# Lighting panelboard with enclosure

**Who needs it, and why**
- Electrical contractors fitting out shops, schools and offices. They need one wall cabinet that divides a feeder among 42 single-pole breakers.

**Supply**
- 120/240 V, single-phase, three-wire, 60 Hz; 225 A continuous; 10 kA fault current.
- Feeder cables of 6 AWG to 350 kcmil (17.3 mm) enter from below. Wiring rules ask for 229 mm of bending room before their terminals.
- Opposite lines: 19 mm apart in air, 31.8 mm over surfaces. Live to earthed metal: 12.7 mm.

**Breakers (the contractor's own)**
- Each is 19.05 mm wide, with a 16.5 mm nose. Bolt-on types take a 10-32 screw; plug-on jaws grip a 10 x 4 mm blade just outward of it.
- Outward from that screw, the case sits from 5 to 84 mm, and a spring clip at 76 mm grips a 3.8 mm bar. The shoulders lie 58.7 mm above the seat.
- One breaker carries up to 125 A. If two share a feed point, they total 140 A at most.
- Breakers are pushed on with up to 160 N.
- A usual job fills 30 spaces; the rest must be shut.

**Other wiring**
- 42 neutral wires, 14 to 4 AWG; 42 earth wires, at most ten of them larger than 12 AWG.
- The neutral is insulated, but can be bonded on site.
- Conduits of 1/2, 3/4 and 1 in come from above.

**Cabinet**
- Dry indoor rooms; existing 3/8 in wall bolts on 381 x 813 mm.
- Within 600 x 1,100 mm, 190 mm off the wall and 40 kg.
- A lockable door that opens at least 110 degrees, released by one finger with under 30 N. Fully open, it bears 50 N at the middle of its free edge.
- When locked, none of the front's screws can be reached. One person can remove and refit the front.

**Business**
- 4,000 a year; middle-priced.
- The maker has a general metalworking shop with presses, machining, welding and coating, and the trade's usual suppliers of castings, mouldings, extrusions, forgings, springs and fasteners.

# The design

## One column of breakers or two

The height limit decides the layout. A single column of 42 breakers takes 42 x 19.05 = 800 mm. With 229 mm of bending room and a lug 44 mm long, that makes 1,073 mm of the 1,100, and leaves 27 mm for wires above. Two facing columns of 21 take 400 mm, and each pair can share one connector. I choose two.

The box becomes 508 x 965 x 146 mm. Its side gutters are 97 mm wide beside the dead front, and the feeder gets 254 mm before all three lugs.

## Carrying 225 A

Each line gets an aluminium bar of 35 x 6 mm: 225 / 210 = 1.07 A/mm², or 1.24 beside a row's tapped hole. A copper bar of equal resistance would need about 120 mm² and weigh nearly twice as much, so copper is kept for the connectors.

The bar is fixed at its lug and free at the far end. Over 468 mm, a rise of 50 K makes it 0.54 mm longer, and its 6.4 mm hole round a 4.83 mm screw allows that there. The connectors' pad screws have only 0.17 mm a side, so the side load on their bosses must still be worked out, and the pads' holes lengthened along the bar if it is too high.

The lugs are sawn from an aluminium extrusion, with a 20 mm bore for the 17.3 mm cable. Their bolts run into steel clinch nuts, not threads in the soft bar. A dimple under each lug stops it from turning.

A connector is copper, 10 x 4 mm at the blades: 140 / 40 = 3.5 A/mm². Its pad widens to 14 mm, which leaves 36.7 mm² beside a breaker screw, or 3.4 A/mm² at 125 A. Odd rows tap line A and even rows line B.

## Keeping the two lines apart

Each connector crosses toward the other line's bar. Its tip stops 28 mm from the middle and 17.5 mm above that bar, whose edge is at 36.5 mm. With 0.3 mm of play in each bar and 0.14 mm at the connector's screw, the gap is √(7.76² + 17.5²) = 19.1 mm. A longer blade would suit the breaker jaw, but 1 mm more would break the 19 mm rule.

Neighbouring pads are only 5 mm apart, so a moulded fin stands 10 mm above the connectors between rows. The connectors rest on posts 17.5 mm high; from a post to the opposite bar the surface path is about 35 mm.

The insulation is glass-filled, flame-retardant PBT. One moulding for all rows would be 400 mm long, where a shrinkage error of 0.2% is 0.8 mm. A breaker nose has only 0.27 mm a side in its 17.05 mm bay. Seven sections of three rows each cut that error to 0.11 mm.

## Seating and covering the breakers

A deck over the bars carries a seat pad and a 3.8 mm bead for every breaker. The dead front lies 59.3 mm above the pads: the breaker's 58.7 mm and 0.6 mm of play. Its windows are narrower than the breakers, so it laps both shoulders.

Two Z-shaped rails of 1.5 mm galvanised steel carry the whole interior on four studs. If one rail took all of a 160 N push at mid-length, it would see about 55 MPa and bend 1.4 mm.

Fifteen snap-in polycarbonate fillers go with each panel, against the twelve that a usual job needs.

## Neutral and earth

Forty-two neutral terminals in one row at 9.5 mm pitch would take 400 mm of a gutter. Two extruded bars with two staggered tiers take 114 mm each and give 44 terminals. They stand on both sides of the feeder, joined by a T-shaped strap whose tongue carries the neutral lug. Where the strap crosses the earthed rails, two moulded floors, 5 mm together, part them.

The earth bar has 27 ways. Ten large wires take ten, and 32 small ones in pairs take sixteen. A copper bonding strap is parked on the right rail for sites that need it.

## A front that hides its own screws

Screws in the face of the trim would be simple, but a locked door wouldn't protect them. I put them behind the door, in a trough 6 mm deep, formed in a frame welded to the trim. The heads end 2.6 mm under the door, which lies flush.

The hinges are concealed. A gooseneck strap carries the door round the opening's edge to 123.5 degrees, where the door's edge lands on the trim. A 50 N push at the free edge acts 357 mm from the far side of the gooseneck, and gives 8.9 N m a strap. Over 42 x 2.5 mm that is 204 MPa, so the straps are S355 steel.

The front weighs about 11.4 kg. A rest behind the trim stands on the box's lower lip, and two hooks reach 8 mm down behind that lip, so one person can hold its top home with one hand and start the first screw with the other.

The latch is a sprung zinc slide with a finger pull. Its nose reaches 4 mm under the frame's leg; a 28 degree ramp pushes it back as the door shuts. The spring's 0.9 N/mm gives about 5.5 to 10.5 N. A key turns a cam into the slide's way.

## What 4,000 a year pays for

- **Large sheet parts** are turret-punched, and folded where needed. This asks for straight bends and relieved corners. The frame sides, with their trough, are formed in a die instead.
- **Small or repeated metal parts** justify press tools: 84,000 connectors, 16,000 brackets and 8,000 hinge straps a year.
- **Insulators** are moulded, with even walls, draft, and ribs in place of thick sections.
- **Lugs and neutral bars** are cut from extrusions, so only holes and threads are machined.
- **The latch's housing, slide, cam and cover** are die-cast in zinc, with their guides and stops cast in.

Screws, studs, clinch nuts, hinge rivets, the key cylinder and the card pouch are bought.

## Order of assembly

1. Clinch the studs into the box, clamp them with serrated nuts, and add the end walls and earth bar.
2. Build the interior on its rails: bases, neutral insulators, bars, strap, connectors, barriers, then neutral bars, lugs and the dead front's brackets.
3. Set the interior on the levelling nuts and tighten it.
4. Screw the dead front together, fit it and snap in the fillers.
5. Weld the front, powder coat it, then fit the latch.
6. Hook the front over the lower lip, swing it home and screw it on.

## Check against the brief

- **42 spaces:** met; 2 x 21.
- **225 A continuous, and 140 A a connector:** to be tested for temperature rise.
- **10 kA:** to be tested. A 17 kA peak pushes the bars apart with 535 N/m.
- **Feeder:** met; 254 mm of bending room against 229, and a 20 mm bore for 17.3 mm.
- **Spacings:** 19.1 mm in air against 19, which leaves little for tolerance, and 13.2 mm from a neutral plate to an earthed screw head against 12.7: met as drawn. The tolerances must be added up before release, and the connector's tip shortened or raised if they exceed the margin. The surface paths are to be measured on first mouldings.
- **Breaker fit and 160 N push:** to be tested with real breakers; the seat, bead and jaw are untried together.
- **Unused spaces:** met for a usual job, with 15 fillers for 12 spaces. Beyond fifteen, the contractor must add fillers before the panel is made live.
- **Neutral and earth wires:** met, with 44 terminals for 42 wires, and 27 ways where 26 are needed; the bonding strap is included.
- **Conduits and wall bolts:** met; 24 knockouts, and four 11 mm holes on 381 x 813 mm.
- **Dry indoor rooms:** met; the steel is galvanised or powder coated, and such rooms call for no seals.
- **Size:** met; 510 x 968 mm within 600 x 1,100, and 165.5 mm off the wall over the finger pull, against 190.
- **Mass:** met by estimate; the drawn parts add up to about 33 kg, against 40.
- **Door angle and lock:** met; 123.5 degrees against 110, and a keyed cam blocks the latch.
- **Finger force:** to be tested; estimated at 11 N greased and 23 N dry.
- **50 N on the open door:** to be tested; the straps stay under their yield by the sum above, but the stops and welds are unproven, and their loads must be calculated first.
- **Front's screws hidden:** met; all six lie behind the door. The eight end wall screws stay reachable on the box's sides.
- **One-person refit:** to be tested; the front leans about 2 degrees until its first screw is in.
- **Cost and 4,000 a year:** not costed; tool prices, piece costs and shop hours are needed before release.

Still open: the door is earthed only through its running hinge pins, which are set before the powder coat. Those surfaces must be masked, or the door given a bonding wire, which isn't in the model yet.

design.py (build123d, millimetres) builds the pieces and their assembly, and ends with product, the parts list, where each made piece names the folder of its shop programs. Its other words: bodies: what moves as one, the first standing still; joins: how the copies of a body hold; joints: a tree, each at 0 in the pose drawn; after: joints that move first; holds_by: the pair that keeps a setting, or hand, or load; stops: copies that meet at the end of a range; springs: their two ends; order: each copy with the way it comes from, and how far; show: about six seconds of the product at work; stands: false if it is held, hung or bolted down; mounted: what a wall, door or bench holds; yearly: how many are made in a year; spec: the ratings, loads, sizes and flows of such a product; turn: leaves its place by turning; tools: tool points with their payload. Part 1 of 3:

FILE: design.py
"""Lighting panelboard: 42 spaces, 225 A main lugs, 120/240 V single phase, in a surface box with a flush door.

It lies on its back with the door open: x toward the hinges, y toward its top, z out of its face.
"""
from itertools import pairwise
from math import asin, atan, atan2, cos, degrees, dist, hypot, radians, sin, sqrt, tan

from build123d import *


UP = (Align.CENTER, Align.CENTER, Align.MIN)
DOWN = (Align.CENTER, Align.CENTER, Align.MAX)
SIDES = (-1, 1)
OVERRUN = 2  # of a cut, past the face that it opens

# ---- Threads (major diameter, pitch), screw holes and screw lengths
NO_8, NO_10 = (4.17, 0.794), (4.83, 0.794)  # 8-32 UNC, 10-32 UNF
QUARTER_20, QUARTER_28, THREE_QUARTER_16 = (6.35, 1.27), (6.35, 0.907), (19.05, 1.588)
NO_8_PLASTIC, NO_10_PLASTIC = (4.17, 1.59), (4.83, 1.81)  # 8-16 and 10-14, which form their thread in plastics
NO_8_CLEAR, NO_10_CLEAR, QUARTER_CLEAR = 4.5, 5.4, 7.2
NO_8_PILOT, NO_10_PILOT = 3.9, 4.1  # cored, for screws that form their thread
NO_10_PIERCED = 3.8  # in the die, before drilling and tapping
TAP_DRILL = {NO_10: 4, QUARTER_20: 5.1, QUARTER_28: 5.5, THREE_QUARTER_16: 17.5}
COLLAR_H = 1.3  # extruded holes in sheet
COVER_SCREW_L, TRIM_SCREW_L, BARRIER_SCREW_L, GROUND_SCREW_L = 11.1, 15.1, 25.4, 19.05
SHORT_SCREW_L, ANCHOR_SCREW_L, MAINS_SCREW_L, LATCH_SCREW_L = 6.35, 22.2, 19.05, 7.9
CONNECTOR_SCREW_L, PAD_SCREW_L, BAR_SCREW_L = 11.1, 15.9, 12.7
LUG_BOLT_L, STRAP_BOLT_L, BOND_SCREW_L, BOND_BOLT_L = 22.2, 19.05, 12.7, 9.5
TERMINAL_SCREW_L, TERMINAL_SCREW_PROUD = 9.5, 1
LUG_SCREW_L, LUG_SCREW_PROUD = 25.4, 2
NUT_AF, JAM_NUT_H, FLANGE_NUT_H, WASHER_NUT_H = 11.1, 4, 6, 6.8
STUD_L, STUD_HEAD = 31.75, (11.7, 2)
CLINCH_NUT, CLINCH_SHANK = (11.1, 4.3), (8.75, 1.4)  # 1/4-20: diameter, height
LUG_NUT = (12.7, 4.8)  # the heavy clinch nut, with the same shank
RIVET_HEAD = (10.5, 3.6)
SCREW_WASHER, BOLT_WASHER, BOLT_HEAD_H = (10, 0.8), (14, 1.2), 4  # captive conical washers: diameter, thickness
NUT_FLANGE, TIP_CHAMFER, TERMINAL_POINT, TERMINAL_SLOT = (15, 1.2), 0.5, (5, 2.5, 0.3), (1.1, 1.6)
LUG_SCREW_CONE, LUG_SCREW_CHAMFER, LUG_SOCKET_AF, LUG_SOCKET_DEPTH = 6.5, 1.2, 9.53, 9

# ---- Screw heads (diameter, height), with their slots and cross recesses
PAN_HEAD, TRUSS_HEAD, NO_8_HEAD = (9.5, 3.4), (12.6, 3.4), (8.2, 2.9)
CAP_HEAD, CAP_SOCKET = (9.5, 6.35), (4.76, 3.5)  # for a 3/16 in key
FLAT_HEAD, FLAT_HEAD_CONE, COUNTERSINK_D = (9.1, 2.1), 100, 8
FLAT_HEAD_RISE = 1 / tan(radians(FLAT_HEAD_CONE / 2))
FLAT_NECK = (NO_10[0] - COUNTERSINK_D) / 2 * FLAT_HEAD_RISE
FLAT_TIP = FLAT_NECK + FLAT_HEAD[1] - SHORT_SCREW_L
HEAD_SLOT, RECESS_FLOOR = (1.2, 1.6), 1.6
HEAD_RIM, HEAD_FLAT, RECESS_DEPTH, RECESS_SPAN = 0.35, 0.4, 0.75, 1.1  # of the head's height, diameter, height; of the thread

# ---- Box, 20 x 38 x 5.75 in
BOX_W, BOX_L, BOX_D = 508, 965, 146
BOX_T, BOX_LIP = 1.5, 19
EMBOSS_H = 6  # 1/4 in, held to four thicknesses
EMBOSS_D, EMBOSS_SLOPE, EMBOSS_PITCH, WALL_BOLT_HOLE = 25, 45, (381, 813), 11
FLOOR_Z, RIM_Z = EMBOSS_H + BOX_T, EMBOSS_H + BOX_D
END_FLANGE, END_SCREW_IN, END_SCREW_Z = 22, 13, (30, 116)  # end walls
END_RELIEF, LIP_GAP = 3.5, 0.5  # at their corners
END_X, END_LIP_X, END_SIDE_Z = BOX_W / 2 - BOX_T, BOX_W / 2 - BOX_LIP - LIP_GAP, (BOX_T + END_RELIEF, BOX_D - END_RELIEF)
# Conduit knockouts for trade sizes 1/2, 3/4 and 1: diameter, height, pitch, count
KNOCKOUTS, KNOCKOUT_STEP = [(34.9, 30, 77, 6), (28.2, 115, 55, 8), (22.2, 74, 44, 10)], 0.8
STUD_X, STUD_Y = 128, 395

# ---- Terminal bars for 14 to 4 AWG
TERMINAL_PITCH, TERMINAL_W = 9.5, 10
WIRE_HOLE, WIRE_DOWN = 6.5, 9.5  # stranded 4 AWG is 5.9 across
TERMINAL_TAPPED, TERMINAL_DRILLED, PROFILE_R = 11.6, 13, 0.8  # the screw's point runs down to the wire's bed
GROUND_PLACES, GROUND_FIXINGS = 29, (4, 24)  # two places take its fixing screws; each of the 27 ways takes one wire, or two of 14 or 12 AWG
GROUND_H, GROUND_END, GROUND_AT = 16, 6.5, (-215, -240)
GROUND_Y = [(k - (GROUND_PLACES - 1) / 2) * TERMINAL_PITCH for k in range(GROUND_PLACES)]
GROUND_L = 2 * (GROUND_Y[-1] + GROUND_END)
GROUND_SCREWS = [(0, GROUND_Y[k], GROUND_H) for k in GROUND_FIXINGS]
GROUND_HOLES = [(side * GROUND_AT[0], GROUND_AT[1] + GROUND_Y[k], 0) for side in SIDES for k in GROUND_FIXINGS]  # at the right, for a second bar or a lug
GROUND_TERMINALS = [(0, y, GROUND_H) for k, y in enumerate(GROUND_Y) if k not in GROUND_FIXINGS]
TIER_WAYS, TIER_X, TIER_H = 11, 11, (32.5, 18.5)  # high tier inside, low tier toward the gutter
NEUTRAL_WEB, NEUTRAL_BAR_L = 5, 114
NEUTRAL_TERMINALS = [(side * TIER_X, (k - (TIER_WAYS - 1) / 2 + side / 4) * TERMINAL_PITCH, high)
                     for side, high in zip((-1, 1), TIER_H) for k in range(TIER_WAYS)]

# ---- Rows of 3/4 in plug-on or bolt-on breakers; row 1 is at the top
PITCH, ROWS, ROWS_Y = 19.05, 21, 21
SECTION_ROWS, SECTION_GAP = 3, 0.15  # the insulation is moulded in sections
ROWS_L = ROWS * PITCH
ROW_Y = [ROWS_Y + ((ROWS - 1) / 2 - k) * PITCH for k in range(ROWS)]
SECTION_Y, SECTION_L = ROW_Y[1::SECTION_ROWS], SECTION_ROWS * PITCH - SECTION_GAP
SECTION_ROW_Y = [y - SECTION_Y[0] for y in ROW_Y[:SECTION_ROWS]]
# A pole lies 19 to 98 from the middle. Its nose, 16.5 wide and hollow for the connector, goes between two fins;
# its jaw stands in the open end of that hollow. From the seat pad outward its case fills the pitch. The dead front laps both its shoulders.
BREAKER_H, BREAKER_PLAY = 58.7, 0.6  # from its seat to its shoulders

# ---- Rails and insulating base
RAIL_T, RAIL_L = 1.5, 812
RAIL_IN, RAIL_WEB, RAIL_OUT, RAIL_SCREW_X = 86, 116, 140, 105  # from the middle of the box
RAIL_SLOT_W = 8
# A serrated nut clamps each stud to the floor. The levelling nut is seated on it, and is run up only where the box lies sunk in a wall
RAIL_FOOT_Z, RAIL_Z = FLOOR_Z + FLANGE_NUT_H + JAM_NUT_H, 35
WALL, DRAFT, BASE_W, BASE_R = 2.5, 0.6, 228, 3
WEB_T = 1.8  # ribs
SKIRT_X, SKIRT_H, SKIRT_IN = 84, 8, 1  # the skirts drop between the rails
POCKET_R, ROOT_R = 1, 0.6
BOSS_D, BOSS_DROP, POST_CORE = 10, 15, 5.6
LID_T = 2
SNAP_T, SNAP_W, SNAP_PLAY = 1.5, 10, 0.2  # legs of the snap-on lids
SNAP_TIP, SNAP_NOSE, BARB, LEDGE_PLAY = 3.5, 1, 0.8, 0.35
BARB_WINDOW = (3, SNAP_W + 1.5)

# ---- Bus, 210 mm2 of aluminium a line, and branch connectors
BUS_X, BUS_W, BUS_T = 54, 35, 6
BUS_PLAY, BUS_END = 0.3, 1
BUS_ANCHOR_HOLE, BUS_LOOSE_HOLE = 5.1, 6.4  # a bar is located at its lug, and can grow toward the far end
BUS_Z = RAIL_Z + WALL
BUS_TOP = BUS_Z + BUS_T
SPINE_W = 2 * (BUS_X - BUS_PLAY) - BUS_W
# The two breakers of a row may total 140 A: 40 mm2 of copper in the stab, and 36.7 beside a hole for one of 125 A
CONNECTOR_W, STAB_W, CONNECTOR_T, CONNECTOR_R = 14, 10, 4, 2
STAB_R, STAB_LEAD_IN = 0.8, 0.4  # corners of the shaved stabs, and the round of their upper edges
CONNECTOR_RISE, CONNECTOR_HOLE, BREAKER_SCREW_X = 17.5, 5.1, 14
CONNECTOR_HEEL, CONNECTOR_FOOT, CONNECTOR_RISER, CONNECTOR_PAD, CONNECTOR_TIP = 63, 49.5, 38, 17, 28  # the tip keeps 19 from the other line's bar
CONNECTOR_STEP = (CONNECTOR_W - STAB_W) / 2  # its foot and its pad are wider than the stabs
FOOT_EDGE = [(-CONNECTOR_HEEL, CONNECTOR_W / 2), (-CONNECTOR_FOOT, CONNECTOR_W / 2), (CONNECTOR_STEP - CONNECTOR_FOOT, STAB_W / 2)]
STAB_EDGE = [(-CONNECTOR_PAD, STAB_W / 2), (-CONNECTOR_PAD, CONNECTOR_W / 2), (CONNECTOR_PAD, CONNECTOR_W / 2), (CONNECTOR_PAD, STAB_W / 2),
             (CONNECTOR_TIP, STAB_W / 2)]
PAD_BOSS_D, PAD_PILOT, PAD_SLOT = 8.5, 3.7, (5.5, NO_8_CLEAR)  # a screw holds each pad down, and square to its bar
TIP_POCKET = (7, 1)  # under each connector screw

# ---- Branch barrier: the deck that the breakers stand on
DECK_IN, FENCE_X = 47, BUS_X + BUS_W / 2 + BUS_PLAY
RIB_T, RIB_H, RIB_FOOT_X, RIB_TOP_X = 2, 22.5, 51, 40  # fins between the rows, over which the pad screws keep 19 in air
SIGHT_X, SIGHT_W = (64, 71), 12
MOUNT_X, MOUNT_T, MOUNT_NECK = 90, 2.8, 2  # mounting rails, under the breakers' load ends
BEAD_D, BEAD_L, BEAD_Z = 3.8, 12, 7  # a breaker's spring clip snaps over the rail's bead
BEAD_WINDOW_X, BEAD_WINDOW_W, BARRIER_HOLE = (74.8, 94.5), 14, 5.7
SEAT_X, SEAT_PAD, SEAT_R = (DECK_IN + SIGHT_X[0]) / 2, (13, 6, 1.2), 2

# ---- End support and lugs
SHIELD_H, SHIELD_FOOT_X, SHIELD_TOP_X, SHIELD_R = 13.5, 76, 64, 4
SUPPORT_W, SUPPORT_L, SUPPORT_H = 160, 22, 20
SUPPORT_GAP, POCKET_X = 0.2, 27
SUPPORT_Y, MAINS_END_Y = ROWS_Y + ROWS_L / 2 + SUPPORT_GAP + SUPPORT_L / 2, ROWS_Y - ROWS_L / 2 - SUPPORT_GAP
LUG_W, LUG_TANG, LUG_TANG_T = 28, 19, 8
LUG_BODY, LUG_H = 25, 40
LUG_BORE, LUG_BORE_Z = 20, 18.5  # 6 AWG to 350 kcmil, which is 17.3 across
# 10 in of bending space before all three lugs. Each unbolts with its cable in it, so NEC Table 312.6(B) asks 9 in for 350 kcmil
MAINS_GUTTER = 254
LUG_MOUTH_Y = BOX_T - BOX_L / 2 + MAINS_GUTTER
LUG_Y, LUG_SCREW_Y, LUG_LEAD_IN, LUG_R = LUG_MOUTH_Y + LUG_BODY + LUG_TANG / 2, -(LUG_TANG + LUG_BODY) / 2, 1, 2
DIMPLE_D, DIMPLE_H, DIMPLE_SEAT = 8, 2.5, (8.5, 3.5)
BUS_TAIL = 18  # under the cable, for the anchor screw
MAINS_SCREW_Y = LUG_MOUTH_Y - BUS_TAIL / 2
BUS_Y = (LUG_MOUTH_Y - BUS_TAIL, SUPPORT_Y + SUPPORT_L / 2 - BUS_END)
LUG_BARRIER_Y, LUG_BARRIER_X = (-268, MAINS_END_Y - RIB_T / 2 - SUPPORT_GAP), 78  # walls beside the lugs
LUG_BARRIER_H, LUG_CURB_H, LUG_BARRIER_T, LUG_BARRIER_DRAFT = 52, 10, 3, 1
END_BASE_SCREW_Y, END_BASE_RIB_H, WING_EDGE, CUP_D = 259, 13, 8, 14.5
END_BARRIER_W, SUPPORT_FOOT_L = SUPPORT_W + 2 * (POCKET_R + WALL), 19
APRON_RETURN, APRON_GAP, LOCATOR_H = 3, 0.5, 4  # of the end barrier
END_SNAP_X, END_SNAP_L = SUPPORT_W / 2 - SUPPORT_H * tan(radians(DRAFT)), SUPPORT_H + LEDGE_PLAY

# ---- Neutral
NEUTRAL_Y, NEUTRAL_BAR_X, NEUTRAL_LUG_X, NEUTRAL_LUG_DY = -292, 136, RAIL_SCREW_X, 48
TRAY_X, TRAY_L, TRAY_SCREW_DY, TRAY_EAR_W = (82, 158), 124, 76, 22
TRAY_CURB, TRAY_GUARD, GUARDS_APART = 10, 48, 110
TRAY_END_WALL, TRAY_SKIRT_X, STRAP_PLAY = 2, 118, 0.8
TONGUE_L = LUG_Y + LUG_TANG / 2 - NEUTRAL_Y  # of the strap, up between the bus bars
NEUTRAL_PLATE_X, NEUTRAL_PLATE_L, NEUTRAL_PLATE_R = (89, 152), 116, 3
BAR_SCREW_DY, ANCHOR_DY = 15, 45  # screws into the plate, and into the insulator
STRAP_L, STRAP_COVER_L, STRAP_COVER_W = 240, 162, 41
STRAP_BOLT_SEAT = (12, 2.2)  # the heads of its pressed-in bolts are sunk, so that the floors over the rails stay whole
STRAP_SNAP_X, STRAP_SLOT_Y = 50, (17, 20)
STRAP_Z, STRAP_SNAP_L = BUS_Z + WALL, BUS_T + 2 * WALL + LEDGE_PLAY
NEUTRAL_BAR_SCREWS = [(0, y, NEUTRAL_WEB) for y in (-ANCHOR_DY, -BAR_SCREW_DY, BAR_SCREW_DY, ANCHOR_DY)]
NEUTRAL_PLATE_Z = STRAP_Z + BUS_T
NEUTRAL_Z = NEUTRAL_PLATE_Z + BUS_T
BOND_W, BOND_T = 18, 2  # 36 mm2 of copper, as 2 AWG
BOND_R, BOND_REACH, BOND_RISER = 3, 50, 13
BOND_Y = NEUTRAL_Y - NEUTRAL_LUG_DY - BOND_REACH

# ---- Dead front
FACE_Z, FACE_T, FACE_W, FACE_FLANGE = 117, 1.5, 276, 20
DECK_Z = FACE_Z - FACE_T - BREAKER_PLAY - BREAKER_H - SEAT_PAD[2] - WALL  # it keeps the breakers on their seats
CENTRE_L = 487
WINDOW_X, WINDOW_W, WINDOW_PLAY = 53.5, 59, 1
WINDOW_L = ROWS_L + 2 * WINDOW_PLAY
NICK, NICK_DY = (1.8, FACE_T), 6
NICK_ROWS = [(x + side * WINDOW_W / 2, -side * NICK_DY) for x in (-WINDOW_X, WINDOW_X) for side in SIDES]
FIXING_AT, LAP_SCREW_AT = (85, 218), (106.5, 229.5)  # from the middle of the rows
COVER_END_Y, COVER_LAP, COVER_WALL_Z = 372, 22, 141
COVER_RELIEF, SEAM_GAP = 4, 0.5
JOGGLE_L, JOGGLE_RELIEF = 5.5, 7.5  # the covers lie flush, and step down under the centre plate
TONGUE_X = FACE_W / 2 - COVER_RELIEF
SIDE_SCREW_Z, SIDE_SCREW_Y = 104.5, (-335, -150, 150, 335)
CHANNEL_L, CHANNEL_Z, CHANNEL_OUT = 746, 94, 155.3
BRACKET_W, BRACKET_T, BRACKET_R = 20, 2, 3
TOE_H, TOE_PLAY = 9, 0.2
BRACKET_X = (77, 93.5, RAIL_WEB + TOE_PLAY)  # tab, web and toe
TAB_NOTCH_X, TAB_NOTCH_Y = (BRACKET_X[0] - BRACKET_T, BRACKET_X[1] + 2 * BRACKET_T), FIXING_AT[1] + BRACKET_W / 2 + FACE_T - CENTRE_L / 2
FILLER_L, FILLER_W, FILLER_T, FILLER_CHAMFER = 62.5, 18.8, 2.2, 0.3
FILLER_COUNT = (6, 9)  # left, right
FILLER_LEG_X, FILLER_LEG_W, FILLER_LEG_T, FILLER_LEG_H = 22, 6, 1.4, 14
HAIRPIN_GAP, HAIRPIN_LEAN = 1.2, 0.2
BARB_LAND, NIB, NIB_PLAY = 0.8, 1, 0.15
FILLER_RIB_X = (-20, WINDOW_W / 2 + NICK[0] - NIB_PLAY)  # to the floor of a nick
FILLER_RIB_T, FILLER_RIB_H, FILLER_R = 1.2, 4.5, 0.55
FILLER_RECESS_L, FILLER_RECESS_D = WINDOW_W + 0.6, 0.6  # between its two feet
FILM_T = 0.2
NUMBER_W, NUMBER_X, NUMBER_R, NUMBER_NECK = 12.5, 15.8, 2.5, (6, 0.8)
# Labels: width, height, corner radius, x, y
RATING_LABEL, DANGER_LABEL, WARNING_LABEL = (153, 39, 1, -2, -200), (190, 36, 3, 10, -247), (166, 65, 3, 10, -302.5)

# ---- Front
TRIM_W, TRIM_L, TRIM_T, TRIM_R = 510, 968, 2.5, 1
OPENING_W, OPENING_L, OPENING_R = 327, 753, 5
DOOR_SIDE_GAP, DOOR_END_GAP, DOOR_R = 2.5, 1.5, 5  # the hinge edge swings past the trim by 1.1
FRAME_T, FRAME_L = 1.2, 796
FRAME_IN, FRAME_OUT, FRAME_LEG = 131, 180, 9
TROUGH_X, TROUGH_D, TROUGH_SLOPE = (142, 158), 6, 60
FRAME_END_Y, FRAME_END_LEG, FRAME_GAP = 366.5, 22, 0.3
SLOT_X, SLOT_Y, SLOT = 149, (87, 202, 350), (39, 7)
TRIM_SCREW_Y = (195, 350)
TRIM_SCREWS = [(sx * SLOT_X, sy * TRIM_SCREW_Y[1]) for sx in (-1, 1) for sy in (-1, 1)] + [(s * SLOT_X, -s * TRIM_SCREW_Y[0]) for s in (-1, 1)]
CHANNEL_TOP = RIM_Z - TROUGH_D - FRAME_T
WELD_X, WELD_Y, WELD_DIMPLE = 171, 390, (5, 0.4)  # dimples round the opening, by which the frame is located and welded
WELD_HOLE = 6
SIDE_WELD_Y, END_WELD_X = (177, WELD_Y), (-117, 0, 117)
LATCH_WELD_Y = (240, *SIDE_WELD_Y)
WELDS = [*[(x, side * y) for x, ys in ((-WELD_X, LATCH_WELD_Y), (WELD_X, SIDE_WELD_Y)) for side in SIDES for y in ys],
         *[(x, side * WELD_Y) for side in SIDES for x in END_WELD_X]]
REST_W, REST_FLANGE, REST_R = 380, 24, 1.5  # with the door open, the front's weight lies 127 to the right
REST_HOOK_X, REST_HOOK_L, REST_HOOK_GAP = (102, 162), 8, 2.2
REST_JOGGLE_Y, REST_ROOT, REST_RELIEF = (1, 6), 9, 4
REST_RELIEF_X = (REST_HOOK_X[1], REST_HOOK_X[1] + REST_RELIEF)
DOOR_LABEL = (121, 37, 3, -11, 264.5)
POUCH = (151, 143, -7, 11.5)  # width, height, x, y
CARD, CARD_PLAY = (142, 139, 0.3), 1

# ---- Concealed hinges
DOOR_OPEN = 123.5
HINGE_W, HINGE_T = 42, 2.5  # of the straps
HINGE_PAD, HINGE_FLAT, GOOSENECK_R = 36, 2.75, 17.5
PIN_D, PIN_L, PIN_PLAY = 6, 70, 0.2
LEAF_T, LEAF_L, CURL = 3, 50, 295
PIN_DOWN = LEAF_T + PIN_D / 2
HINGE_X = OPENING_W / 2 - DOOR_SIDE_GAP + (PIN_DOWN + TRIM_T) * tan(radians(DOOR_OPEN / 2))  # of the pins: the open door's edge lands on the trim
HINGE_Y, HINGE_Z = 276.5, RIM_Z - PIN_DOWN
HINGE_NOTCH_X, HINGE_NOTCH_W = 144.5, 45
KNUCKLE_ROOM, KNUCKLE_PLAY = PIN_DOWN + 2, 0.3
KNUCKLE_NOTCH_X, KNUCKLE_NOTCH_W = HINGE_X - KNUCKLE_ROOM, PIN_L + 4
STOP_WELD_DY = 46  # a weld on each side of a hinge leads the open door's load into the frame
HINGE_WELD_Y = (*SIDE_WELD_Y, HINGE_Y - STOP_WELD_DY, HINGE_Y + STOP_WELD_DY)

# ---- Latch; z = 0 is the door's inner face
LATCH_X, LATCH_Y, LATCH_SCREW_Y, LOCK_Y = -114, -7, 45.5, 21.5
LATCH_PLATE, LATCH_PLATE_R, LATCH_PLATE_DX = (35, 128, 1.2), 1, 5
CASE_W, CASE_L, CASE_D, CASE_R = 25.6, 73.6, 14, 1.2
CASE_STEP, CASE_STEP_Y = 0.4, -12.5
CASE_BEVEL_X, CASE_BEVEL_ANGLE = -9, 15
CASE_WALL, CASE_DRAFT, CASE_INNER_R, SLIDE_PLAY = 1.5, 1.8, 0.5, 0.2
EAR_R, EAR_H, EAR_SLOPE, EAR_WALL = 6.2, 4.5, 27, 2
CASE_RIM, CASE_FLOOR = -LATCH_PLATE[2], CASE_WALL - CASE_D
SLIDE_DECK = CASE_FLOOR + CASE_WALL  # where the slide is widest
CASE_ROOM = CASE_W / 2 - CASE_WALL - (CASE_RIM - SLIDE_DECK) * tan(radians(CASE_DRAFT))
BOLT_Y, BOLT_W = -29.3, 11
BOLT_TIP, BOLT_NOSE = 21, 7
BOLT_RAMP, RAMP_ANGLE = 9.5, 28  # along the door's travel, and to it: one flat ramp that can't lock itself
BOLT_CHEEK, CHEEKS_APART = 15.5, 7.4  # they bear on the latch plate, close behind the ramp
LATCH_TRAVEL = 5.5
BOLT_PLAY, BOLT_LEAN = 0.6, 0.1
SLIDE_WALL, SLIDE_R, SLIDE_EDGE_R, SLIDE_GAP = 2, 0.8, 0.6, 0.4
BOLT_FACE = -FRAME_LEG - BOLT_PLAY
GUIDE_X, GUIDE_W, GUIDE_H = (0, 8.5), 1.5, 3.6
NOSE_CORE_X, NOSE_CORE_D = (-18, -15.4), 4.4
CAM_D, CAM_BEVEL, CAM_PLAY = 14, 0.6, 0.3
TAIL, TAIL_X, TAIL_PLAY = (6.4, 2.2), 2.1, 0.25  # the plug's tail, in the cam's radial slot
CAM_REACH, CAM_LOBE, CAM_T = 10.5, 6, 3
CAM_PROUD, CAM_FLOAT, CAM_STOP = 0.6, 0.1, 2
KEY_TURN = 90
CAM_FOOT = CASE_FLOOR + CAM_FLOAT
SPRING_D, SPRING_WIRE, SPRING_COILS = 5.5, 0.6, 12  # on the bolt's line
SPRING_L, SPRING_FREE, SPRING_SEAT = 18, 24, 0.5
SPRING_BOX_W, SEAT_RUN_OUT = 6.6, 1.5
SLIDE_CORE_Y = (-23.5, -1.5)
PULL_T, PULL_H = 5.5, 13.5  # the finger pull stands through the door, on the bolt's line
GRIP_R, GRIP_DEPTH, GRIP_Z = 8, 2.5, 7  # its hollow, which a fingertip hooks into
PULL_SLOT, PULL_SLOT_X = (PULL_T + LATCH_TRAVEL + SLIDE_GAP, BOLT_W + SLIDE_GAP, SLIDE_R), CASE_ROOM - (PULL_T + LATCH_TRAVEL) / 2
FINGER_WELL, FINGER_MOUTH = (24, 18, 2), 31  # in the door, and in the escutcheon
ESCUTCHEON, ESCUTCHEON_R, ESCUTCHEON_EDGE_R = (38, 106, 2.5), 5, 1.5
POST_D, POST_R, POST_GAP = 8, 0.4, 0.2
POST_L, POST_BORE_L = TRIM_T - CASE_RIM + EAR_H - CASE_WALL - POST_GAP, 7.2
SHELL_D, SHELL_FLATS, SHELL_FLANGE = 16, 14, 19  # key cylinder
PLUG_D, SHELL_FOOT = 11, -9
PLUG_COLLAR, PLUG_PLAY, KEYWAY = (12.5, 0.95), 0.1, (7, 1.6, 10)
SHELL_PLAY, FLANGE_PLAY, POST_PLAY = 0.3, 0.5, 0.6
POST_HOLE, FLANGE_HOLE = POST_D + POST_PLAY, SHELL_FLANGE + FLANGE_PLAY
SHELL_HOLE, SHELL_HOLE_FLATS = SHELL_D + SHELL_PLAY, SHELL_FLATS + SHELL_PLAY
SPRING_Z = BOLT_FACE + CASE_INNER_R + SPRING_D / 2
SPRING_X = CASE_ROOM + (SPRING_Z - SPRING_D / 2 - SLIDE_DECK) * tan(radians(CASE_DRAFT)) + SPRING_SEAT - SPRING_L


# ---------------------------------------------------------------- features

def way(angle):
    return Vector(cos(radians(angle)), sin(radians(angle)))


def strip_section(plane, start, heading, steps, t):
    """Section of a bent strip, whose metal lies left of the path. Steps: (flat, bend to the left, inner radius)."""
    here = Vector(start)
    with BuildSketch(plane) as section:
        with BuildLine():
            Line(here, here + way(heading + 90) * t)
            for flat, bend, radius in steps:
                left, ahead = way(heading + 90), here + way(heading) * flat
                Line(here, ahead)
                Line(here + left * t, ahead + left * t)
                here = ahead
                if bend:
                    reach = radius + t if bend > 0 else -radius
                    centre = here + left * reach
                    for r in (reach, reach - t):
                        ThreePointArc(*[centre - way(heading + 90 + bend * k) * r for k in (0, 0.5, 1)])
                    heading += bend
                    here = centre - way(heading + 90) * reach
            Line(here, here + way(heading + 90) * t)
        make_face()
    return section.sketch


def folded(plane, corners, t):
    """Section of a sheet folded at these corners, to an inner radius of one thickness; its metal lies to their left."""
    legs = list(pairwise(corners))
    headings = [degrees(atan2(b[1] - a[1], b[0] - a[0])) for a, b in legs]
    bends = [(b - a + 180) % 360 - 180 for a, b in pairwise(headings)] + [0]
    setbacks = [0] + [(2 * t if bend > 0 else t) * tan(radians(abs(bend) / 2)) for bend in bends]
    steps = [(dist(*leg) - setbacks[k] - setbacks[k + 1], bends[k], t) for k, leg in enumerate(legs)]
    return strip_section(plane, corners[0], headings[0], steps, t)


def level(z, sign=1):
    return Plane((0, 0, z), x_dir=(1, 0, 0), z_dir=(0, 0, sign))


def block(xs, ys, z, high, draft=0, mode=Mode.ADD):
    """A wall, pad or pocket between two x and two y, which rises from z (or hangs, if high is negative) with draft."""
    wide, long, lean = abs(xs[1] - xs[0]), abs(ys[1] - ys[0]), abs(high) * tan(radians(draft))
    with Locations((sum(xs) / 2, sum(ys) / 2, z + high / 2)):
        Wedge(wide, abs(high), long, lean, lean, wide - lean, long - lean, rotation=(90 if high > 0 else -90, 0, 0), mode=mode)


def rounded_block(xs, ys, z, high, r, draft=DRAFT, mode=Mode.ADD):
    """A block or pocket with all its edges rounded, but for those of the face that it starts from."""
    with BuildPart() as lump:
        block(xs, ys, z, high, draft)
        fillet(lump.edges().filter_by(lambda edge: abs(edge.center().Z - z) > r / 2), r)
    add(lump.part, mode=mode)


def outline(r, *areas):
    """These rectangles (two x, two y) as one sketch, with round corners."""
    with BuildSketch() as plan:
        for xs, ys in areas:
            with Locations((sum(xs) / 2, sum(ys) / 2)):
                Rectangle(abs(xs[1] - xs[0]), abs(ys[1] - ys[0]))
        fillet(plan.vertices(), r)
    return plan.sketch


def drafted(plan, z, high, angle=DRAFT):
    """What rises from a sketch that lies at z (or hangs, if high is negative), with draft on its sides."""
    with BuildPart() as prism:
        extrude(Pos(0, 0, z) * plan, high, dir=(0, 0, 1))
        draft(prism.faces().filter_by(Plane.XY, reverse=True), level(z, 1 if high > 0 else -1), angle)
    return prism.part


def cells(lines):
    """The spans between ribs on these lines; the first and the last line are outer faces."""
    faces = [lines[0] + WEB_T / 2, *lines[1:-1], lines[-1] - WEB_T / 2]
    return [(a + WEB_T / 2, b - WEB_T / 2) for a, b in pairwise(faces)]


def waffle(floor, xs, ys, deep=SKIRT_H):
    """A skirt under a floor, with a grid of ribs."""
    add(drafted(outline(BASE_R, ((xs[0], xs[-1]), (ys[0], ys[-1]))), 0, -deep))
    fillet(inside_corners(floor, 0), ROOT_R)
    for across in cells(xs):
        for along in cells(ys):
            rounded_block(across, along, -deep, deep, POCKET_R, mode=Mode.SUBTRACT)


def hollows(edges, low, high):
    """Of these edges, the hollow ones whose middles lie between two heights."""
    return edges.filter_by_position(Axis.Z, low - 0.01, high + 0.01).filter_by(lambda edge: edge.is_interior)


def inside_corners(part, z):
    """The hollow edges that lie at this height."""
    return hollows(part.edges().filter_by(Plane.XY), z, z)


def span(size, middle=0):
    return middle - size / 2, middle + size / 2


def handed(side, pair):
    return side * pair[0], side * pair[1]


def pegs(places, d, high, draft=DRAFT, mode=Mode.ADD):
    """Drafted bosses or cored holes, which rise from these places (or hang, if high is negative)."""
    with Locations(*places):
        Cone(d / 2, d / 2 - abs(high) * tan(radians(draft)), abs(high), rotation=(0 if high > 0 else 180, 0, 0), align=UP, mode=mode)


def holes(places, d, deep):
    """Plain holes, down from these places."""
    with Locations(*places):
        Cylinder(d / 2, deep, align=DOWN, mode=Mode.SUBTRACT)


def collars(places, toward, t):
    """Extruded holes, tapped 10-32, which stand on the sheet at these places."""
    with Locations(*[Plane(place, z_dir=toward) for place in places]):
        Cylinder((NO_10[0] + t) / 2, COLLAR_H, align=UP)
        Cylinder(NO_10[0] / 2, 2 * (t + COLLAR_H), mode=Mode.SUBTRACT)


def anchor_bosses(places, top):
    """Blind bosses under a moulded floor, which keep the tips of live screws covered."""
    pegs([(x, y, 0) for x, y in places], BOSS_D, top - WALL - BOSS_DROP)
    pegs([(x, y, top) for x, y in places], NO_10_PILOT, -BOSS_DROP, mode=Mode.SUBTRACT)


def fin(foot_x, top_x, high, t, r=0):
    """A drafted wall along x with sloping shoulders, which stands on z = 0."""
    with BuildPart() as wall:
        with BuildSketch(Plane.XZ) as face:
            Polygon((-foot_x, 0), (foot_x, 0), (top_x, high), (-top_x, high), align=None)
            if r:
                fillet(face.vertices().group_by(Axis.Y)[-1], r)
        extrude(amount=t, both=True)
        block(span(BASE_W), span(t), 0, high, DRAFT, Mode.INTERSECT)
    return wall.part


def snap_leg(long):
    """Hangs from a lid at z = 0. Its barb points to -x, and catches an edge at x = 0, so far below."""
    lean, back = long * tan(radians(DRAFT)), SNAP_PLAY + SNAP_T
    tip = back - SNAP_TIP * tan(radians(DRAFT))
    with BuildPart() as leg:
        with BuildSketch(Plane.XZ):
            Polygon((SNAP_PLAY + lean, 0), (SNAP_PLAY, -long), (-BARB, -long), (-BARB, -long - BARB), (tip - SNAP_NOSE, -long - SNAP_TIP),
                    (tip, -long - SNAP_TIP), (back + lean, 0), align=None)
        extrude(amount=SNAP_W, both=True)
        block(span(4 * SNAP_T), span(SNAP_W), 0, -long - SNAP_TIP, DRAFT, Mode.INTERSECT)
    return leg.part


def barb_window(long):
    """The way through the lid by which the top of a snap leg's barb is moulded."""
    with BuildPart() as window:
        block((-BARB_WINDOW[0], SNAP_PLAY + (long + LID_T) * tan(radians(DRAFT))), span(BARB_WINDOW[1]), LID_T, -long - LID_T, DRAFT)
    return window.part


def snap_legs(places, long):
    for place in places:
        add(place * snap_leg(long))
        add(place * barb_window(long), mode=Mode.SUBTRACT)


def terminals(places):
    """Wire holes across a bar, each under a hole tapped 1/4-28 whose flat floor lies just under the wire's bed."""
    with Locations(*[(x, y, z - WIRE_DOWN) for x, y, z in places]):
        Cylinder(WIRE_HOLE / 2, TERMINAL_W, rotation=(0, 90, 0), mode=Mode.SUBTRACT)
    holes(places, TAP_DRILL[QUARTER_28], TERMINAL_DRILLED)
    holes(places, QUARTER_28[0], TERMINAL_TAPPED)


def dimples(places):
    """Half-sheared from below, at these places of a bar's underside. Each keeps a lug from turning."""
    with Locations(*places), Locations((0, 0, BUS_T)):
        Cylinder(DIMPLE_D / 2, DIMPLE_H, align=UP)
    with Locations(*places):
        Cylinder(DIMPLE_D / 2, DIMPLE_H, align=UP, mode=Mode.SUBTRACT)


def four(x, y, z=0, middle=0):
    return [(sx * x, middle + sy * y, z) for sx in SIDES for sy in SIDES]


# ---------------------------------------------------------------- box

END_SCREWS = [Pos(side * BOX_W / 2, y, z) * Rot(0, side * 90, 0) for side in SIDES for y in span(BOX_L - 2 * END_SCREW_IN) for z in END_SCREW_Z]


def make_box_body():
    x = BOX_W / 2
    with BuildPart() as body:
        extrude(folded(Plane.XZ, [(BOX_LIP - x, BOX_D), (-x, BOX_D), (-x, 0), (x, 0), (x, BOX_D), (x - BOX_LIP, BOX_D)], BOX_T), BOX_L / 2, both=True)
        # Mounting embosses with holes for 3/8 in wall bolts
        for z, mode in ((0, Mode.ADD), (BOX_T, Mode.SUBTRACT)):
            pegs(four(EMBOSS_PITCH[0] / 2, EMBOSS_PITCH[1] / 2, z), EMBOSS_D + 2 * EMBOSS_H, -EMBOSS_H, EMBOSS_SLOPE, mode)
        holes(four(EMBOSS_PITCH[0] / 2, EMBOSS_PITCH[1] / 2), WALL_BOLT_HOLE, EMBOSS_H)
        holes(four(STUD_X, STUD_Y, BOX_T), QUARTER_20[0], BOX_T)
        collars(GROUND_HOLES, (0, 0, -1), BOX_T)
        with Locations(*END_SCREWS):
            CounterSinkHole(NO_10_CLEAR / 2, COUNTERSINK_D / 2, BOX_T, FLAT_HEAD_CONE)
    return body.part


def make_blank_end_wall():
    """Its outer face is y = 0, and its flanges point to +y. The feeder's conduit hole is punched on site."""
    with BuildPart() as wall:
        sides = folded(level(END_SIDE_Z[0]), [(-END_X, END_FLANGE), (-END_X, 0), (END_X, 0), (END_X, END_FLANGE)], BOX_T)
        extrude(sides, END_SIDE_Z[1] - END_SIDE_Z[0], dir=(0, 0, 1))
        extrude(folded(Plane.YZ, [(0, BOX_D / 2), (0, BOX_T), (END_FLANGE, BOX_T)], BOX_T), END_X - END_RELIEF, both=True)
        extrude(folded(Plane.YZ, [(BOX_LIP, BOX_D), (0, BOX_D), (0, BOX_D / 2)], BOX_T), END_LIP_X, both=True)
        for side in SIDES:
            collars([(side * (END_X - BOX_T), END_SCREW_IN, z) for z in END_SCREW_Z], (-side, 0, 0), BOX_T)
    return wall.part


def make_knockout_end_wall():
    with BuildPart() as wall:
        add(make_blank_end_wall())
        # Each slug is sheared all round but for a tie, and pressed part of the way back
        for y, mode in ((BOX_T, Mode.ADD), (0, Mode.SUBTRACT)):
            with BuildSketch(Plane.XZ.offset(-y)):
                for d, z, pitch, count in KNOCKOUTS:
                    with Locations((0, z)), GridLocations(pitch, 0, count, 1):
                        Circle(d / 2)
            extrude(amount=-KNOCKOUT_STEP, mode=mode)
    return wall.part


def make_ground_bar():
    with BuildPart() as bar:
        with BuildSketch(Plane.XZ):
            RectangleRounded(TERMINAL_W, GROUND_H, PROFILE_R, align=(Align.CENTER, Align.MIN))
        extrude(amount=GROUND_L / 2, both=True)
        terminals(GROUND_TERMINALS)
        holes(GROUND_SCREWS, NO_10_CLEAR, GROUND_H)
    return bar.part


# ---------------------------------------------------------------- interior

RAIL_HOLES_Y = [*SECTION_Y, *span(2 * FIXING_AT[1], ROWS_Y), *span(2 * TRAY_SCREW_DY, NEUTRAL_Y), END_BASE_SCREW_Y]
END_BARRIER_LEGS = [Pos(side * END_SNAP_X, 0) * Rot(0, 0, 90 - side * 90) for side in SIDES]
STRAP_COVER_LEGS = [Pos(x, side * STRAP_SLOT_Y[1]) * Rot(0, 0, -side * 90) for x in span(2 * STRAP_SNAP_X) for side in SIDES]


def make_right_rail():
    """A Z section; the origin is on its top face, on the line of its screws."""
    inner, web, outer, stud = (x - RAIL_SCREW_X for x in (RAIL_IN, RAIL_WEB, RAIL_OUT, STUD_X))
    foot = RAIL_FOOT_Z + RAIL_T - RAIL_Z
    with BuildPart() as rail:
        extrude(folded(Plane.XZ, [(outer, foot), (web, foot), (web, 0), (inner, 0)], RAIL_T), RAIL_L / 2, both=True)
        collars([(0, y, -RAIL_T) for y in RAIL_HOLES_Y], (0, 0, -1), RAIL_T)
        holes([(0, BOND_Y, 0)], CLINCH_SHANK[0], RAIL_T)
        with BuildSketch(level(foot)):
            with Locations((stud, 0)), GridLocations(0, RAIL_L, 1, 2):
                SlotCenterToCenter(RAIL_L - 2 * STUD_Y, RAIL_SLOT_W, rotation=90)
        extrude(amount=-RAIL_T, mode=Mode.SUBTRACT)
    return rail.part


def make_left_rail():
    with BuildPart() as rail:
        mirror(make_right_rail(), Plane.YZ)
    return rail.part


def make_base_section():
    """Three rows of the tray under the bars: a spine between them, a hollow post under each breaker screw, and a boss for each pad screw."""
    top = WALL + BUS_T
    xs, ys = (-SKIRT_X, *span(SPINE_W - 2 * WALL + WEB_T), SKIRT_X), (SKIRT_IN - SECTION_L / 2, *span(PITCH), SECTION_L / 2 - SKIRT_IN)
    posts = [(side * BREAKER_SCREW_X, y) for side in SIDES for y in SECTION_ROW_Y]
    with BuildPart() as base:
        Box(BASE_W, SECTION_L, WALL, align=UP)
        block(span(SPINE_W), span(SECTION_L), WALL, BUS_T, DRAFT)
        waffle(base, xs, ys)
        for along in cells(ys):
            rounded_block(cells(xs)[1], along, -SKIRT_H, SKIRT_H + BUS_T, POCKET_R, mode=Mode.SUBTRACT)
        pegs([(x, y, top) for x, y in posts], STAB_W, CONNECTOR_RISE)
        pegs([(0, y, top) for y in SECTION_ROW_Y], PAD_BOSS_D, CONNECTOR_RISE)
        for y in SECTION_ROW_Y:
            block(span(2 * BREAKER_SCREW_X), span(WEB_T, y), top, CONNECTOR_RISE, DRAFT)
        fillet(inside_corners(base, top), ROOT_R)
        pegs([(x, y, top + CONNECTOR_RISE) for x, y in posts], POST_CORE, -CONNECTOR_RISE, mode=Mode.SUBTRACT)
        pegs([(0, y, top + CONNECTOR_RISE) for y in SECTION_ROW_Y], PAD_PILOT, -CONNECTOR_RISE, mode=Mode.SUBTRACT)
        holes([(side * BUS_X, y, WALL) for side in SIDES for y in SECTION_ROW_Y], *TIP_POCKET)
        holes([(side * RAIL_SCREW_X, 0, WALL) for side in SIDES], NO_10_CLEAR, WALL)
    return base.part


def cross_rib(y):
    """Between two rows: a fin that stands on the bars and parts the connectors, and runs on under each deck as a rib."""
    block(span(2 * BEAD_WINDOW_X[1]), span(RIB_T, y), 0, BUS_TOP - DECK_Z, DRAFT)
    add(Pos(0, y) * fin(RIB_FOOT_X, RIB_TOP_X, RIB_H, RIB_T))


def bead_windows():
    """The ways through the deck, on both sides of a mounting rail, by which the underside of its bead is moulded."""
    inner, outer = span(MOUNT_NECK, MOUNT_X)
    with BuildPart() as windows:
        for side in SIDES:
            for xs in ((BEAD_WINDOW_X[0], inner), (outer, BEAD_WINDOW_X[1])):
                for y in SECTION_ROW_Y:
                    rounded_block(handed(side, xs), span(BEAD_WINDOW_W, y), 0, BEAD_Z, ROOT_R)
    return windows.solids()


def make_branch_barrier():
    """Three rows of the deck that traps the bars, parts the connectors and carries the breakers. z = 0 is its underside.

    It begins with a whole fin, and the next section shuts its last bay, so that all bays are equally wide."""
    to_base, edge, long = BUS_Z - DECK_Z, BASE_W / 2, span(SECTION_L + PITCH)
    start = SECTION_ROW_Y[-1] - (PITCH + RIB_T) / 2
    with BuildPart() as ends:
        for high in (to_base, RIB_H):
            block(span(2 * BASE_W), (start, start + SECTION_L), 0, high, DRAFT)
    with BuildPart() as barrier:
        block((0, edge), long, 0, WALL)
        for x in (FENCE_X, edge - RIB_T):
            block((x, x + RIB_T), long, 0, to_base, DRAFT)
        pegs([(RAIL_SCREW_X, 0, 0)], BOSS_D, to_base)
        block(span(MOUNT_T, MOUNT_X), long, 0, BEAD_Z, DRAFT)
        with BuildSketch(level(WALL)), Locations(*[(SEAT_X, y) for y in SECTION_ROW_Y]):
            RectangleRounded(*SEAT_PAD[:2], SEAT_R)
        extrude(amount=SEAT_PAD[2])
        mirror(about=Plane.YZ)
        for y in SECTION_ROW_Y:
            cross_rib(y - PITCH / 2)
        fences = hollows(barrier.edges().filter_by_position(Axis.X, *span(2 * MOUNT_X)), BUS_TOP - DECK_Z, -ROOT_R)
        fillet(inside_corners(barrier, 0) + fences, ROOT_R)
        fillet(inside_corners(barrier, WALL), ROOT_R)
        # Between the fins the deck is open for the connectors
        for y in SECTION_ROW_Y:
            bay = outline(ROOT_R, (span(2 * DECK_IN), span(PITCH - RIB_T, y)))
            for high in (BUS_TOP - DECK_Z, RIB_H):
                add(drafted(bay, 0, high, -DRAFT), mode=Mode.SUBTRACT)
        add(ends.part, mode=Mode.INTERSECT)
        pegs([(side * RAIL_SCREW_X, 0, to_base) for side in SIDES], BARRIER_HOLE, WALL - to_base, mode=Mode.SUBTRACT)
        add(bead_windows(), mode=Mode.SUBTRACT)
        # For each breaker: the core under its seat pad, a sight window, and the bead for its clip
        for side in SIDES:
            for y in SECTION_ROW_Y:
                rounded_block(span(SEAT_PAD[0] - SEAT_R, side * SEAT_X), span(SEAT_PAD[1] - SEAT_R, y), 0, SEAT_PAD[2], POCKET_R, mode=Mode.SUBTRACT)
                extrude(outline(ROOT_R, (handed(side, SIGHT_X), span(SIGHT_W, y))), WALL, dir=(0, 0, 1), mode=Mode.SUBTRACT)
                with Locations((side * MOUNT_X, y, BEAD_Z)):
                    Cylinder(BEAD_D / 2, BEAD_L, rotation=(90, 0, 0))
    return barrier.part

def make_bus_bar():
    """Tapped at every row, so that one bar serves either line. The origin is under the lug's bolt, whose steel nut is pressed in from below."""
    with BuildPart() as bar:
        block(span(BUS_W), [y - LUG_Y for y in BUS_Y], 0, BUS_T)
        holes([(0, y - LUG_Y, BUS_T) for y in ROW_Y], NO_10[0], BUS_T)
        holes([(0, MAINS_SCREW_Y - LUG_Y, BUS_T)], BUS_ANCHOR_HOLE, BUS_T)
        holes([(0, SUPPORT_Y - LUG_Y, BUS_T)], BUS_LOOSE_HOLE, BUS_T)
        holes([(0, 0, BUS_T)], CLINCH_SHANK[0], BUS_T)
        dimples([(0, LUG_SCREW_Y, 0)])
    return bar.part


def make_branch_connector():
    """Feeds two facing breakers: bolt-on tabs take the two 10-32 holes in its pad, plug-on jaws grip the edges of the stab beyond each."""
    path = [(-CONNECTOR_HEEL, 0), (-CONNECTOR_RISER, 0), (-CONNECTOR_RISER, CONNECTOR_RISE), (CONNECTOR_TIP, CONNECTOR_RISE)]
    top, edge = CONNECTOR_RISE + CONNECTOR_T, FOOT_EDGE + STAB_EDGE
    with BuildPart() as connector:
        extrude(folded(Plane.XZ, path, CONNECTOR_T), CONNECTOR_W, both=True)
        with BuildSketch() as plan:
            Polygon(*[(x, -y) for x, y in edge], *edge[::-1], align=None)
            fillet(plan.vertices().filter_by(lambda corner: corner.X < -CONNECTOR_RISER), CONNECTOR_R)
            fillet(plan.vertices().filter_by(lambda corner: corner.X > -CONNECTOR_RISER), STAB_R)
            SlotOverall(*PAD_SLOT, mode=Mode.SUBTRACT)
        extrude(amount=top + OVERRUN, both=True, mode=Mode.INTERSECT)
        fillet(connector.faces().sort_by(Axis.Z)[-1].outer_wire().edges().filter_by(Axis.X), STAB_LEAD_IN)
        holes([(-BUS_X, 0, CONNECTOR_T)], CONNECTOR_HOLE, CONNECTOR_T)
        holes([(side * BREAKER_SCREW_X, 0, top) for side in SIDES], NO_10[0], CONNECTOR_T)
    return connector.part


def make_end_support():
    """Clamps the bars at the far end of the rows, which lie toward -y. Of its three pockets the middle one serves three-phase panels."""
    outer = (POCKET_X + WEB_T / 2, SUPPORT_W / 2 - WALL)
    with BuildPart() as support:
        add(drafted(outline(BASE_R, (span(SUPPORT_W), span(SUPPORT_L))), SUPPORT_H, -SUPPORT_H))
        for xs in (handed(-1, outer), span(2 * POCKET_X - WEB_T), outer):
            rounded_block(xs, span(SUPPORT_L - 2 * WALL), SUPPORT_H, WALL - SUPPORT_H, POCKET_R, mode=Mode.SUBTRACT)
        # Shield between the last breakers and the bus screws
        add(Pos(0, (WALL - SUPPORT_L) / 2, SUPPORT_H) * fin(SHIELD_FOOT_X, SHIELD_TOP_X, SHIELD_H, WALL, SHIELD_R))
        # Feet, astride each bar
        for x in (-BUS_X, BUS_X):
            for foot in span(BUS_W + 2 * ROOT_R + WEB_T, x):
                block(span(WEB_T, foot), span(SUPPORT_FOOT_L), 0, -BUS_T, DRAFT)
        fillet(inside_corners(support, 0), ROOT_R)
        holes([(x, 0, WALL) for x in (-BUS_X, 0, BUS_X)], NO_10_CLEAR, WALL)
    return support.part


def make_end_barrier():
    """Shuts off the end support's pockets and the bars' ends; its legs snap under that support's floor. z = 0 is its lid's underside."""
    x, y, deep = END_BARRIER_W / 2, SUPPORT_L / 2 + POCKET_R, SUPPORT_H + BUS_T - APRON_GAP
    with BuildPart() as barrier:
        block(span(2 * x), (WALL + SNAP_PLAY - SUPPORT_L / 2, y + WALL), 0, LID_T)
        # Apron, whose ends return round the support's corners; the radius at its root lies clear of the support's rim
        block(span(2 * x), (y - APRON_RETURN, y + WALL), 0, -deep, DRAFT)
        rounded_block(span(2 * (x - WALL + deep * tan(radians(DRAFT)))), (-y, y + deep * tan(radians(DRAFT))), -deep, deep, POCKET_R, mode=Mode.SUBTRACT)
        fillet(barrier.edges().group_by(Axis.Z)[-1], POCKET_R)
        snap_legs(END_BARRIER_LEGS, END_SNAP_L)
        # Ribs that locate it in the outer pockets
        for side in SIDES:
            block(span(SNAP_T, side * (POCKET_X + 2 * WALL)), span(SUPPORT_L - 2 * WALL - 2 * SNAP_PLAY), 0, -LOCATOR_H, DRAFT)
    return barrier.part


def make_end_base():
    """The origin is between the end support's screws."""
    wing = END_BASE_SCREW_Y - SUPPORT_Y
    ys = (SKIRT_IN - SUPPORT_L / 2, 0, wing - WING_EDGE, wing + WING_EDGE - SKIRT_IN)
    with BuildPart() as base:
        extrude(outline(BASE_R, (span(2 * (SKIRT_X + SKIRT_IN)), (-SUPPORT_L / 2, wing)), (span(BASE_W), span(2 * WING_EDGE, wing))), WALL)
        waffle(base, (-SKIRT_X, -BUS_X, 0, BUS_X, SKIRT_X), ys)
        block(span(2 * RAIL_SCREW_X - 2 * WING_EDGE), span(WEB_T, wing), WALL, END_BASE_RIB_H, DRAFT)
        fillet(inside_corners(base, WALL), ROOT_R)
        anchor_bosses([(side * BUS_X, 0) for side in SIDES], WALL)
        holes([(side * RAIL_SCREW_X, wing, WALL) for side in SIDES], NO_10_CLEAR, WALL)
    return base.part


def make_mains_base():
    """Carries the three lugs in pockets between barriers, and is the neutral strap's lower insulator. The origin is under that strap."""
    anchor, mouth, bolt, near, far, end = (y - NEUTRAL_Y for y in (MAINS_SCREW_Y, LUG_MOUTH_Y, LUG_Y, *LUG_BARRIER_Y, MAINS_END_Y))
    wing, cup = TRAY_SCREW_DY + WING_EDGE, LUG_TANG_T + BUS_T - LUG_BOLT_L
    with BuildPart() as base:
        extrude(outline(BASE_R, (span(2 * (SKIRT_X + SKIRT_IN)), (0, end)), (span(BASE_W), span(2 * wing))), WALL)
        waffle(base, (-SKIRT_X, *span(2 * POCKET_X), SKIRT_X), (SKIRT_IN - wing, -anchor, 0, anchor, bolt, end - SKIRT_IN))
        for side in SIDES:
            for x in (POCKET_X, LUG_BARRIER_X):
                block(span(LUG_BARRIER_T, side * x), (near, far), WALL, LUG_BARRIER_H, LUG_BARRIER_DRAFT)
            # Seats for the strap, and for its tongue
            block(span(STRAP_COVER_L), span(WEB_T, side * BUS_W / 3), WALL, WALL, DRAFT)
            block(span(WEB_T, side * BUS_W / 3), (mouth, bolt), WALL, WALL, DRAFT)
        pegs([(0, anchor, WALL)], BOSS_D, WALL)
        # Before the lugs' mouths the barriers drop to curbs, over which the cables can bend; a cross wall shuts the neutral's pocket
        block(span(BASE_W), (0, mouth), WALL + LUG_BARRIER_H, LUG_CURB_H - LUG_BARRIER_H, LUG_BARRIER_DRAFT, Mode.SUBTRACT)
        block(span(2 * POCKET_X), (far - RIB_T, far), WALL, LUG_BARRIER_H / 2, LUG_BARRIER_DRAFT)
        fillet(inside_corners(base, WALL), ROOT_R)
        anchor_bosses([(side * BUS_X, anchor) for side in SIDES], WALL)
        anchor_bosses([(0, anchor)], 2 * WALL)
        # Cups over the lug bolts' nuts and tips
        for z, d, mode in ((0, CUP_D + 2 * WEB_T, Mode.ADD), (WALL, CUP_D, Mode.SUBTRACT)):
            pegs([(x, bolt, z) for x in (-BUS_X, 0, BUS_X)], d, cup, mode=mode)
        fillet(inside_corners(base, WALL + cup), POCKET_R)
        for side in SIDES:
            for x in span(2 * STRAP_SNAP_X):
                block(span(SNAP_W + 2 * SNAP_PLAY, x), handed(side, STRAP_SLOT_Y), 0, WALL, mode=Mode.SUBTRACT)
        holes(four(RAIL_SCREW_X, TRAY_SCREW_DY, WALL), NO_10_CLEAR, WALL)
    return base.part


def lug_section():
    back, mouth = -LUG_TANG / 2, -LUG_TANG / 2 - LUG_BODY
    with BuildSketch() as section:
        Polygon((mouth, 0), (-back, 0), (-back, LUG_TANG_T), (back, LUG_TANG_T), (back, LUG_H), (mouth, LUG_H), align=None)
        rows = section.vertices().group_by(Axis.Y)
        fillet(rows[0] + rows[1], PROFILE_R)
        fillet(section.vertices().group_by(Axis.Y)[-1], LUG_R)
    return section.sketch


def make_lug():
    """Sawn from an extrusion. The origin is under its bolt; the cable comes from -y."""
    with BuildPart() as lug:
        extrude(Plane.YZ * lug_section(), LUG_W / 2, both=True)
        with Locations((0, LUG_SCREW_Y, LUG_BORE_Z)):
            Cylinder(LUG_BORE / 2, LUG_BODY + 2 * PROFILE_R, rotation=(90, 0, 0), mode=Mode.SUBTRACT)
        chamfer(lug.faces().sort_by(Axis.Y)[0].inner_wires().edges(), LUG_LEAD_IN)
        holes([(0, LUG_SCREW_Y, LUG_H)], THREE_QUARTER_16[0], LUG_H - LUG_BORE_Z)
        holes([(0, 0, LUG_TANG_T)], QUARTER_CLEAR, LUG_TANG_T)
        holes([(0, LUG_SCREW_Y, DIMPLE_SEAT[1])], *DIMPLE_SEAT)
    return lug.part
